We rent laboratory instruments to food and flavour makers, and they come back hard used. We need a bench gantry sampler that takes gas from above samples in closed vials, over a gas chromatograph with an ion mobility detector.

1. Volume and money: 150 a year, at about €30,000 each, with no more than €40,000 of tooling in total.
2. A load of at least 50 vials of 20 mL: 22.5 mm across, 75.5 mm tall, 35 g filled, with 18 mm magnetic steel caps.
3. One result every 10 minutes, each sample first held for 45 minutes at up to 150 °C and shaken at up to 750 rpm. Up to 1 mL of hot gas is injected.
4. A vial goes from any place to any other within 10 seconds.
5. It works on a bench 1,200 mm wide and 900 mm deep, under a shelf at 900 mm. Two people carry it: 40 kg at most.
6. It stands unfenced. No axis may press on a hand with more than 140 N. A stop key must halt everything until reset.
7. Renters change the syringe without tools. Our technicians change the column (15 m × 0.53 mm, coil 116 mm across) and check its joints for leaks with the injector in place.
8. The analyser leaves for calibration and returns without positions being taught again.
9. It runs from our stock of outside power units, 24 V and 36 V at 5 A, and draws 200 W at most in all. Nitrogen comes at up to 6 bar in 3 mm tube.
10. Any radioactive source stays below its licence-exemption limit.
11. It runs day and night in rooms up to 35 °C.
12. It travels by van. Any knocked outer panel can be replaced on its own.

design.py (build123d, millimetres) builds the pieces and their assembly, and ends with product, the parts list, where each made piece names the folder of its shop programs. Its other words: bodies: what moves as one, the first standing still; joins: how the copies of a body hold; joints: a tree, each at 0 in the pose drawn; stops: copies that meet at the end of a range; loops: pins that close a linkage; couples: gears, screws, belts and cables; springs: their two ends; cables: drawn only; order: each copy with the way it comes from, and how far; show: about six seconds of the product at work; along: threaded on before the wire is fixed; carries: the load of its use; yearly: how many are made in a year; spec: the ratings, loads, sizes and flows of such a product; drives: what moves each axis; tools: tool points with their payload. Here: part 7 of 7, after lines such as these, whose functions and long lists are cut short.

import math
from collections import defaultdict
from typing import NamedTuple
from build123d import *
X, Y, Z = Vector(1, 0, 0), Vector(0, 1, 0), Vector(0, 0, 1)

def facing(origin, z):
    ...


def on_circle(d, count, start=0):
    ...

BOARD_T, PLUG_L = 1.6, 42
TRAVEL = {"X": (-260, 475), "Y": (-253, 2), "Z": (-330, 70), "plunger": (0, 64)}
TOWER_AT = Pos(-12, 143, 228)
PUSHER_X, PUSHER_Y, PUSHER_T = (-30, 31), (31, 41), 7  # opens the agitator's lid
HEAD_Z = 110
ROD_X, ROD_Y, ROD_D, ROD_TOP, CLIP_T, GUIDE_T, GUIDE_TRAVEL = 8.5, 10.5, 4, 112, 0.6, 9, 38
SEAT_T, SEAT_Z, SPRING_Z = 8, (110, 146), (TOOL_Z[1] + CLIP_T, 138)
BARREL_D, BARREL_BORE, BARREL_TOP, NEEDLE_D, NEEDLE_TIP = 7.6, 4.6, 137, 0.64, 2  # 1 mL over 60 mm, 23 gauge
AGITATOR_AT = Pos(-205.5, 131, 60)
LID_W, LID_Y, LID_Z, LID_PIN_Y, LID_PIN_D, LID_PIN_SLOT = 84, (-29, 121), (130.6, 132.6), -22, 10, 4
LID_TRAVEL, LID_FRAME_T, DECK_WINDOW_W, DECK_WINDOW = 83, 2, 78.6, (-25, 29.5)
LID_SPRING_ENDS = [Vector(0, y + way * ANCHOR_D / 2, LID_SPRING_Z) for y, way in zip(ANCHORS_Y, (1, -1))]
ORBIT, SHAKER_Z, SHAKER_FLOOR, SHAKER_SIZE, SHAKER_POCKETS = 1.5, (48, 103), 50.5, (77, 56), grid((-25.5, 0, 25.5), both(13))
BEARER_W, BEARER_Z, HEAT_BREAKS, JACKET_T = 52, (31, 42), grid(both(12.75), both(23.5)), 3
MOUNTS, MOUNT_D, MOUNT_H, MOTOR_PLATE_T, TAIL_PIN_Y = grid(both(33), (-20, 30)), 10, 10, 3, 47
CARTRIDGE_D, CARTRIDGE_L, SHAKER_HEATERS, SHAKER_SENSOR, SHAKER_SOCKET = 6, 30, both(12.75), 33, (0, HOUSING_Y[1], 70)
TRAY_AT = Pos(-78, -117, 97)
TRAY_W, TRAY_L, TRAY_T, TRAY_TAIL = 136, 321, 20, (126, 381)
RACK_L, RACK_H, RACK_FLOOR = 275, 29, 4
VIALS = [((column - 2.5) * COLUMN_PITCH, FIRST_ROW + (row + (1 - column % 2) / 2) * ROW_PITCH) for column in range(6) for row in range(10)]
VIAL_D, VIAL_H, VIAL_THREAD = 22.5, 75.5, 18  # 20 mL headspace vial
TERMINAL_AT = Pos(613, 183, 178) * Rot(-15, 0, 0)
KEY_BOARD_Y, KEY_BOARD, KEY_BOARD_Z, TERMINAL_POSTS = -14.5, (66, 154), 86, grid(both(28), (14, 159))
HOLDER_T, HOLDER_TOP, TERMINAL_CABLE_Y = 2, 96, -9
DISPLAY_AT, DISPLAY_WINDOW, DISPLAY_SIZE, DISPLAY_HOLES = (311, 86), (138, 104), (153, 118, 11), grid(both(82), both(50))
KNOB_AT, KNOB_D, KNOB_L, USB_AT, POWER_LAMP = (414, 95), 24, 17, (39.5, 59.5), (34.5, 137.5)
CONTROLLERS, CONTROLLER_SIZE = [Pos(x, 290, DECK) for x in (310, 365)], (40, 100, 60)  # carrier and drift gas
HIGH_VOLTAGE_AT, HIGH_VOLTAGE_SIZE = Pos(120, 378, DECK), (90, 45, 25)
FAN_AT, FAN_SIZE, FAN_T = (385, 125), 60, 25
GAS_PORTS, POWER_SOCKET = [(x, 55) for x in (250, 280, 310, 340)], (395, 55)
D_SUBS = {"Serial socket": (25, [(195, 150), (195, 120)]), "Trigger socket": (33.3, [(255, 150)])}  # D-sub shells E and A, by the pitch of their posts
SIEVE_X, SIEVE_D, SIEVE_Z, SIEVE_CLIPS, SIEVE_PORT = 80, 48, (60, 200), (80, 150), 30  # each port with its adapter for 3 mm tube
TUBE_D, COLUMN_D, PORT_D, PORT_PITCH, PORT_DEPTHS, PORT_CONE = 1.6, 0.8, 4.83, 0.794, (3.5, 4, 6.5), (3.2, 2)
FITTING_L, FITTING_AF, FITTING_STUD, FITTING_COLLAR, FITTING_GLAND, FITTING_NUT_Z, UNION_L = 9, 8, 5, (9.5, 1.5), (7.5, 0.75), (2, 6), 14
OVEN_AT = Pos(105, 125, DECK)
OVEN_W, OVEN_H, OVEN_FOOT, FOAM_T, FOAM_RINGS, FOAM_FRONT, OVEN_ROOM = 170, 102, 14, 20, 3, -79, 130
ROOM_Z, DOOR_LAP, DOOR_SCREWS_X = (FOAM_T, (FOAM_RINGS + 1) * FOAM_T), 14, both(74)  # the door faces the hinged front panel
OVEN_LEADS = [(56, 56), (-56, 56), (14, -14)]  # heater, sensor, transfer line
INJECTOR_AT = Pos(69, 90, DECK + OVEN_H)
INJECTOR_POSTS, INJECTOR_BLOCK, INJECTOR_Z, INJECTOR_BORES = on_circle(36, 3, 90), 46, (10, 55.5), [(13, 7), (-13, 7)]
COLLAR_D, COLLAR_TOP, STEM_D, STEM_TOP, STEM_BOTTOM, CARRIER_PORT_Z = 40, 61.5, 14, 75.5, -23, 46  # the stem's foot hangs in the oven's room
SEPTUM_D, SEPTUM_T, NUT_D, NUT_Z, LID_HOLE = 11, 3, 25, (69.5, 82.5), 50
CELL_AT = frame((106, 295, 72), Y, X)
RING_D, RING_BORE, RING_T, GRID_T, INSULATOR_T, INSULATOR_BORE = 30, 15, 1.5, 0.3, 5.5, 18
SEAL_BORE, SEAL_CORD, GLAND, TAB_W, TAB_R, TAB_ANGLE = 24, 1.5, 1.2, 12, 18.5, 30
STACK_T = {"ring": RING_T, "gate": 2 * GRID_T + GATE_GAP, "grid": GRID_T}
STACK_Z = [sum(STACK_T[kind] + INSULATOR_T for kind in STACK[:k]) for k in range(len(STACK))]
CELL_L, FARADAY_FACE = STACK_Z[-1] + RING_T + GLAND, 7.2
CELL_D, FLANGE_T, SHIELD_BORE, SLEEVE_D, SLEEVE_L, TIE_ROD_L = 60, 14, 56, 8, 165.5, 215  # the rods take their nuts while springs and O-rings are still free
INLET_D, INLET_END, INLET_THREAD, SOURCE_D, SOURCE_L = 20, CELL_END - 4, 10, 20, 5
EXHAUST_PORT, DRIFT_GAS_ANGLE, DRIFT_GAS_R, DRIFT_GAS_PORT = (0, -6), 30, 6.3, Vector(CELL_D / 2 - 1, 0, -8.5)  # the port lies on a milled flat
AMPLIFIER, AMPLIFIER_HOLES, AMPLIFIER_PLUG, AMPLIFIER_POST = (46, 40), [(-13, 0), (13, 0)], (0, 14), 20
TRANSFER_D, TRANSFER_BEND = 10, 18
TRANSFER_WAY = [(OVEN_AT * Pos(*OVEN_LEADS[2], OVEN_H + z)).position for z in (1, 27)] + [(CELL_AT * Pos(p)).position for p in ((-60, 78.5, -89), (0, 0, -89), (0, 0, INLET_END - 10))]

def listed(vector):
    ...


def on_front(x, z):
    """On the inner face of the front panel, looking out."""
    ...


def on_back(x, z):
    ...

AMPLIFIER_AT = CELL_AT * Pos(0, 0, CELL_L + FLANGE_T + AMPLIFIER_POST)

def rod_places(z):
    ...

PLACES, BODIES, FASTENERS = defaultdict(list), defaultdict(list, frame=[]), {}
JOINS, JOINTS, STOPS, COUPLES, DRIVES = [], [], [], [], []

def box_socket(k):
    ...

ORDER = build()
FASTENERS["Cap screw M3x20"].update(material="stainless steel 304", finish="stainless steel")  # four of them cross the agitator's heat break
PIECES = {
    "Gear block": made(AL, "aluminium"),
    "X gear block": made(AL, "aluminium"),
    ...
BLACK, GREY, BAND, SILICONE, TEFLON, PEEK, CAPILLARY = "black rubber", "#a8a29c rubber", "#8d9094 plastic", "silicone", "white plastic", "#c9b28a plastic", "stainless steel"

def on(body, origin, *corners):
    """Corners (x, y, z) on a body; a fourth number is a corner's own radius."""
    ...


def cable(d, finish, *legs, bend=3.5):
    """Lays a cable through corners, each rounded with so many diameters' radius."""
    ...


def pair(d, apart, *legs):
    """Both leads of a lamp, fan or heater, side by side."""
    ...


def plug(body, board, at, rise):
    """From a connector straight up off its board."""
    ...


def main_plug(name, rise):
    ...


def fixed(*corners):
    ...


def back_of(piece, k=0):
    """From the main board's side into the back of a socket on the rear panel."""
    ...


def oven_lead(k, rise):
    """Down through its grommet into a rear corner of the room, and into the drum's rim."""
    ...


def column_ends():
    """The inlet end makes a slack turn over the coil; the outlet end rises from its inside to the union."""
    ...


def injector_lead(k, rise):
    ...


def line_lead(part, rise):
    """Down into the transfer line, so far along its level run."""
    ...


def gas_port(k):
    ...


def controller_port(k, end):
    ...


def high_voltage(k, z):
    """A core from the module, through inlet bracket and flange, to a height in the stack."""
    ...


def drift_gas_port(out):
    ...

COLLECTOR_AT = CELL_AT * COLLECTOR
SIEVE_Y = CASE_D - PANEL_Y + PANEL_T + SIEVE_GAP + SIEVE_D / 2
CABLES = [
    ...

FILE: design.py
    cable(0.3, "#c8862b plastic", on("terminal", TERMINAL_AT, (0, -17.5, 100), (0, -16, 96), (0, -16, 88), (0, KEY_BOARD_Y, 84))),
    # outside
    cable(5, BLACK, on("terminal", TERMINAL_AT, (0, KEY_BOARD_Y + BOARD_T + 2.4, 22), (0, TERMINAL_CABLE_Y, 9), (0, TERMINAL_CABLE_Y, -58)), fixed((588, 208, 86, 90), (552, 258, 52, 200), (505, 310, 26, 130), (456, 350, 12), (455, 462, 3), (330, 535, 3), (178, 510, 60), (178, 445, 254)), on("frame", box_socket(0), (0, 0, PLUG_L)), bend=9),

    cable(4, GREY, on("frame", box_socket(3), (0, 0, PLUG_L)), fixed((244, 440, 254), (250, 510, 150)), on("frame", on_back(*D_SUBS["Trigger socket"][1][0]), (0, 0, 42)), bend=5),
    cable(5, GREY, on("frame", box_socket(2), (0, 0, PLUG_L), (0, 0, 75)), fixed((-100, 375, 245), (-100, 350, 130)), on("frame", AGITATOR_AT * facing(SHAKER_SOCKET, Y), (0, 0, 85), (0, 0, PLUG_L)), bend=5),
    # in the analyser
    cable(4, "red rubber", main_plug("supply", 26), on("frame", on_back(*POWER_SOCKET), (0, 0, -60), (0, 0, -9))),
    *pair(1.3, (3, 0, 0), main_plug("fan", 74), on("frame", on_back(*FAN_AT), (-14, -28.5, -70), (-14, -28.5, -FAN_T))),
    cable(4, BLACK, main_plug("display", 31), on("frame", on_front(*DISPLAY_AT), (6, -26, -DISPLAY_SIZE[2] - 0.5))),
    cable(2.5, GREY, main_plug("knob", 66), on("frame", on_front(*KNOB_AT), (0, 0, -30), (0, 0, -6.5))),
    cable(3, BLACK, main_plug("front USB", 30), on("frame", on_front(*USB_AT), (180, 0, -16), (7.5, 0, -14))),
    *pair(1, (2.4, 1.2, 0), main_plug("lamp", 70), on("frame", on_front(*POWER_LAMP), (180, 0, -22), (0, 0, -18), (0, 0, -5))),
    *pair(1.3, (0, 2, 0), main_plug("oven", 108), oven_lead(0, OVEN_H + 14)),
    cable(1.5, GREY, main_plug("oven", 112), on("frame", OVEN_AT, (56, 70, OVEN_H + 18)), oven_lead(1, OVEN_H + 14)),
    *pair(1.3, (0, 2, 0), main_plug("injector", 98), on("frame", INJECTOR_AT, (56, 3, 4.5)), injector_lead(0, 4.5)),
    cable(1.5, GREY, main_plug("injector", 101), on("frame", INJECTOR_AT, (56, 32, 4), (-13, 32, 4)), injector_lead(1, 4)),
    *pair(1.3, (1.6, 1.6, 0), main_plug("line", 136), line_lead(0.5, 15)),
    cable(1.5, GREY, main_plug("line", 140), line_lead(0.6, 18)),
    *pair(1.3, (1.6, 1.6, 0), main_plug("cell", 90), on("frame", CELL_AT, (0, 55, 100), (0, CELL_D / 2 + 1.5, 100))),
    cable(1.5, GREY, main_plug("cell", 96), on("frame", CELL_AT, (0, 61, 90), (0, CELL_D / 2 + 1.5, 90))),
    cable(3, BLACK, main_plug("amplifier", 57), plug("frame", AMPLIFIER_AT, AMPLIFIER_PLUG, 25)[::-1]),
    cable(0.8, TEFLON, on("frame", COLLECTOR_AT, (0, 0, -FLANGE_T - 2), (0, 0, -FLANGE_T - AMPLIFIER_POST))),
    cable(3, BLACK, main_plug("high voltage", 85), on("frame", HIGH_VOLTAGE_AT, (150, -20, 90), (90, 0, 12), (HIGH_VOLTAGE_SIZE[0] / 2, 0, 12))),
    cable(1.6, "red rubber", high_voltage(0, 0)),
    cable(1.6, "yellow rubber", high_voltage(1, STACK_Z[2])),
    cable(1.6, "blue rubber", high_voltage(2, STACK_Z[2] + STACK_T["gate"] - GRID_T / 2), on("frame", CELL_AT, (*on_circle(2 * TAB_R + 0.6, 1, TAB_ANGLE + 13)[0], STACK_Z[2] + STACK_T["gate"] - GRID_T / 2)), bend=3.2),
    cable(1.5, BLACK, on("frame", HIGH_VOLTAGE_AT, (30, 0, HIGH_VOLTAGE_SIZE[2]), (30, 0, 50.5)), on("frame", CELL_AT, (50, 0, CELL_L + 8), (CELL_D / 2, 0, CELL_L + 8))),  # the divider's return, and the shield's earth
    *(cable(3, BLACK, main_plug(name, 75), on("frame", place, (0, -30, 83), (0, -30, CONTROLLER_SIZE[2]))) for name, place in zip(("carrier gas", "drift gas"), CONTROLLERS)),
    cable(3, GREY, main_plug("serial 1", 121), back_of("Serial socket")),
    cable(3, GREY, main_plug("serial 2", 95), back_of("Serial socket", 1)),
    cable(3, GREY, main_plug("trigger", 125), back_of("Trigger socket")),
    cable(4, "blue rubber", main_plug("network", 101), back_of("Network socket")),
    cable(4, BLACK, main_plug("rear USB", 110), back_of("USB socket pair")),
    # its gas lines: carrier gas through injector and column into the cell, drift gas through the sieve against it, and both out at the exhaust
    # The exhaust line is a push fit in the inlet flange, and is drawn lying in its bore
    *(cable(3, TEFLON, controller_port(k, 1), gas_port(port)) for k, port in ((0, 1), (1, 3))),
    cable(3, TEFLON, on("frame", CONTROLLERS[0], (0, 30, CONTROLLER_SIZE[2]), (0, 30, 76), (30, 75, 76)), gas_port(2)),
    cable(3, TEFLON, fixed((SIEVE_X, SIEVE_Y, SIEVE_Z[1] + SIEVE_PORT), (SIEVE_X, SIEVE_Y, 243), (130, SIEVE_Y, 243), (150, 480, 40)), on("frame", on_back(*GAS_PORTS[3]), (0, 0, 50), (0, 0, 14))),
    cable(1.6, CAPILLARY, controller_port(0, -1), fixed((235, 205, 160)), on("frame", INJECTOR_AT, (0, 55, CARRIER_PORT_Z), (0, INJECTOR_BLOCK / 2, CARRIER_PORT_Z))),
    *column_ends(),
    cable(TUBE_D, PEEK, on("frame", OVEN_AT, (*OVEN_LEADS[2], ROOM_Z[1] + 2)), fixed(*((*p, TRANSFER_BEND) for p in TRANSFER_WAY[1:-1])), on("frame", CELL_AT, (0, 0, -SOURCE_L))),
    cable(1.6, CAPILLARY, controller_port(1, -1), fixed((300, 215, 100)), on("frame", COLLECTOR_AT, drift_gas_port(36), drift_gas_port(0))),
    cable(3, TEFLON, on("frame", CELL_AT, (*EXHAUST_PORT, INLET_END + 10), (*EXHAUST_PORT, INLET_END - 11), (30, -26, INLET_END - 12), (112, -12, INLET_END - 12)), gas_port(0)),
]


NEEDLE = (TOWER_AT * Pos(0, 0, HEAD_Z)).position
SPRING_ENDS = [(listed(NEEDLE + low), listed(NEEDLE + high)) for low, high in zip(*map(rod_places, SPRING_Z))]


def point_of(place, *point):
    return listed((place * Pos(point)).position)


def over(place, x=0, y=0):
    """The X and Y values that bring the needle over a point."""
    point = (place * Pos(x, y, 0)).position
    return {"X": round(point.X - NEEDLE.X, 1), "Y": round(point.Y - NEEDLE.Y, 1)}


def visit_agitator(x, y):
    """The tower comes up to the lid's pin, pushes the lid open, lowers the needle guide to a vial's place, and lets the lid shut."""
    pin_front = math.sqrt(LID_PIN_D**2 - LID_PIN_SLOT**2) / 2
    touch = round(LID_PIN_Y - pin_front - PUSHER_Y[1], 1)
    clear, cap = TRAVEL["Z"][1] / 2, AGITATOR_AT.position.Z + SHAKER_FLOOR + VIAL_H + 2 - NEEDLE.Z
    before, shut = (over(AGITATOR_AT, x, touch - gap) for gap in (10, 0))
    moves = [before, shut, {**over(AGITATOR_AT, x, y), "lid": y - touch}, {"Z": cap}, {"Z": clear}, {**shut, "lid": 0}, {"Y": before["Y"], "agitator": 360}]
    return [{"move": move, "seconds": seconds} for move, seconds in zip(moves, (0.6, 0.1, 0.4, 0.4, 0.4, 0.4, 0.1))]


def pierce(height, depth, plunger):
    """Down onto a cap or the septum nut, in by the needle's depth, a stroke of the plunger, and up again."""
    touch, give = height - NEEDLE.Z, depth + NEEDLE_TIP
    moves = [{"Z": touch}, {"Z": touch - give, "needle guide": give}, {"plunger": plunger}, {"Z": touch, "needle guide": 0}, {"Z": TRAVEL["Z"][1] / 2}]
    return [{"move": move, "seconds": seconds} for move, seconds in zip(moves, (0.4, 0.2, 0.4, 0.2, 0.4))]


product = {
    "name": "Headspace gantry sampler with gas chromatograph and ion mobility detector",
    "yearly": 150,
    "pieces": {**{name: entry if "bought" in entry else {"folder": name.lower().replace(" ", "_"), **entry} for name, entry in PIECES.items()}, **FASTENERS},
    "bodies": dict(BODIES),
    # "glue" is thermal cement on cartridges and probes, and adhesive tape on the agitator's feet, buffers, gasket and plate; "press" on bearings is a k5 or N7 fit with retaining compound
    # Set screws, and all screws of the moving axes and the agitator, get medium thread locker.
    "joins": JOINS,
    "joints": JOINTS,
    "couples": COUPLES,
    "drives": DRIVES,
    "loops": [{"between": ["shaker", "frame"], "type": "slot", "at": listed((AGITATOR_AT * Pos(0, TAIL_PIN_Y, sum(BEARER_Z) / 2)).position), "axis": [0, 0, 1], "along": [0, 1, 0]}],
    "stops": [
        {"joint": "needle guide", "at": 0, "between": ["E-clip-1", "Tool base-1"]},
        {"joint": "needle guide", "at": GUIDE_TRAVEL, "between": ["Needle guide-1", "Tool base-1"]},
        {"joint": "lid", "at": 0, "between": ["Agitator lid-1", "Agitator deck-1"]},
        {"joint": "lid", "at": LID_TRAVEL, "between": ["Lid plate-1", "Lid frame-1"]},
        {"joint": "terminal", "at": 0, "between": ["Terminal front-1", "Terminal holder-1"]},
        {"joint": "cover", "at": 0, "between": ["Cover cap-1", "Tower top-1"]},
        *STOPS,
    ],
    "springs": [
        *({"copy": f"Guide spring-{k}", "from": ["needle guide", low], "to": ["slide", high]} for k, (low, high) in enumerate(SPRING_ENDS, 1)),
        {"copy": "Lid spring-1", "from": ["frame", point_of(AGITATOR_AT, *LID_SPRING_ENDS[0])], "to": ["lid", point_of(AGITATOR_AT, *LID_SPRING_ENDS[1])]},  # its hooks lie in the necks of the two anchors
    ],
    "tools": [{"on": "Needle guide-1", "at": listed(NEEDLE), "payload_kg": 0.035}],
    "cables": CABLES,
    "order": ORDER,
    "show": [
        {"move": {"Y": -100}, "seconds": 0.3},
        *visit_agitator(*SHAKER_POCKETS[3]),
        {"move": {**over(TRAY_AT, *VIALS[10]), "agitator": 720}, "seconds": 0.5},
        *pierce(TRAY_AT.position.Z + TRAY_T + RACK_FLOOR + VIAL_H + 2, 25, 36),
        {"move": {**over(INJECTOR_AT), "agitator": 1440}, "seconds": 0.5},
        *pierce(INJECTOR_AT.position.Z + NUT_Z[1], 35, 0),
        {"move": {"X": 400, "Y": 0, "Z": 0, "agitator": 2160}, "seconds": 0.8},
    ],
    "carries": [{"on": ["Rack-1"], "newtons": 12}],  # sixty samples of 20 mL
    "spec": {
        "size": [1010, None, 790],
        "grams": 29000,
        "volts": 36,
        "watts": 200,
        "hot": {"Syringe heater-1": 150, "Syringe cartridge-1": 150, "Shaker block-1": 150, "Agitator cartridge-1": 150, "Agitator cartridge-2": 150, "Analyser cartridge-1": 80, "Analyser cartridge-2": 80, "Cell heater-1": 80, "Transfer line-1": 80},
        "flows": [
            {"of": "nitrogen", "bar": 1, "bore": 0.8, "in": point_of(INJECTOR_AT, 0, INJECTOR_BLOCK / 2 + 9, CARRIER_PORT_Z), "out": point_of(INJECTOR_AT, 0, 0, STEM_BOTTOM - FITTING_L - FITTING_NUT_Z[1] + 1)},
            {"of": "nitrogen", "bar": 0.1, "bore": 0.6, "in": point_of(COLLECTOR_AT, *drift_gas_port(FITTING_L + FITTING_NUT_Z[1] - 1)), "out": point_of(CELL_AT, *EXHAUST_PORT, INLET_END + 1)},
        ],
    },
}
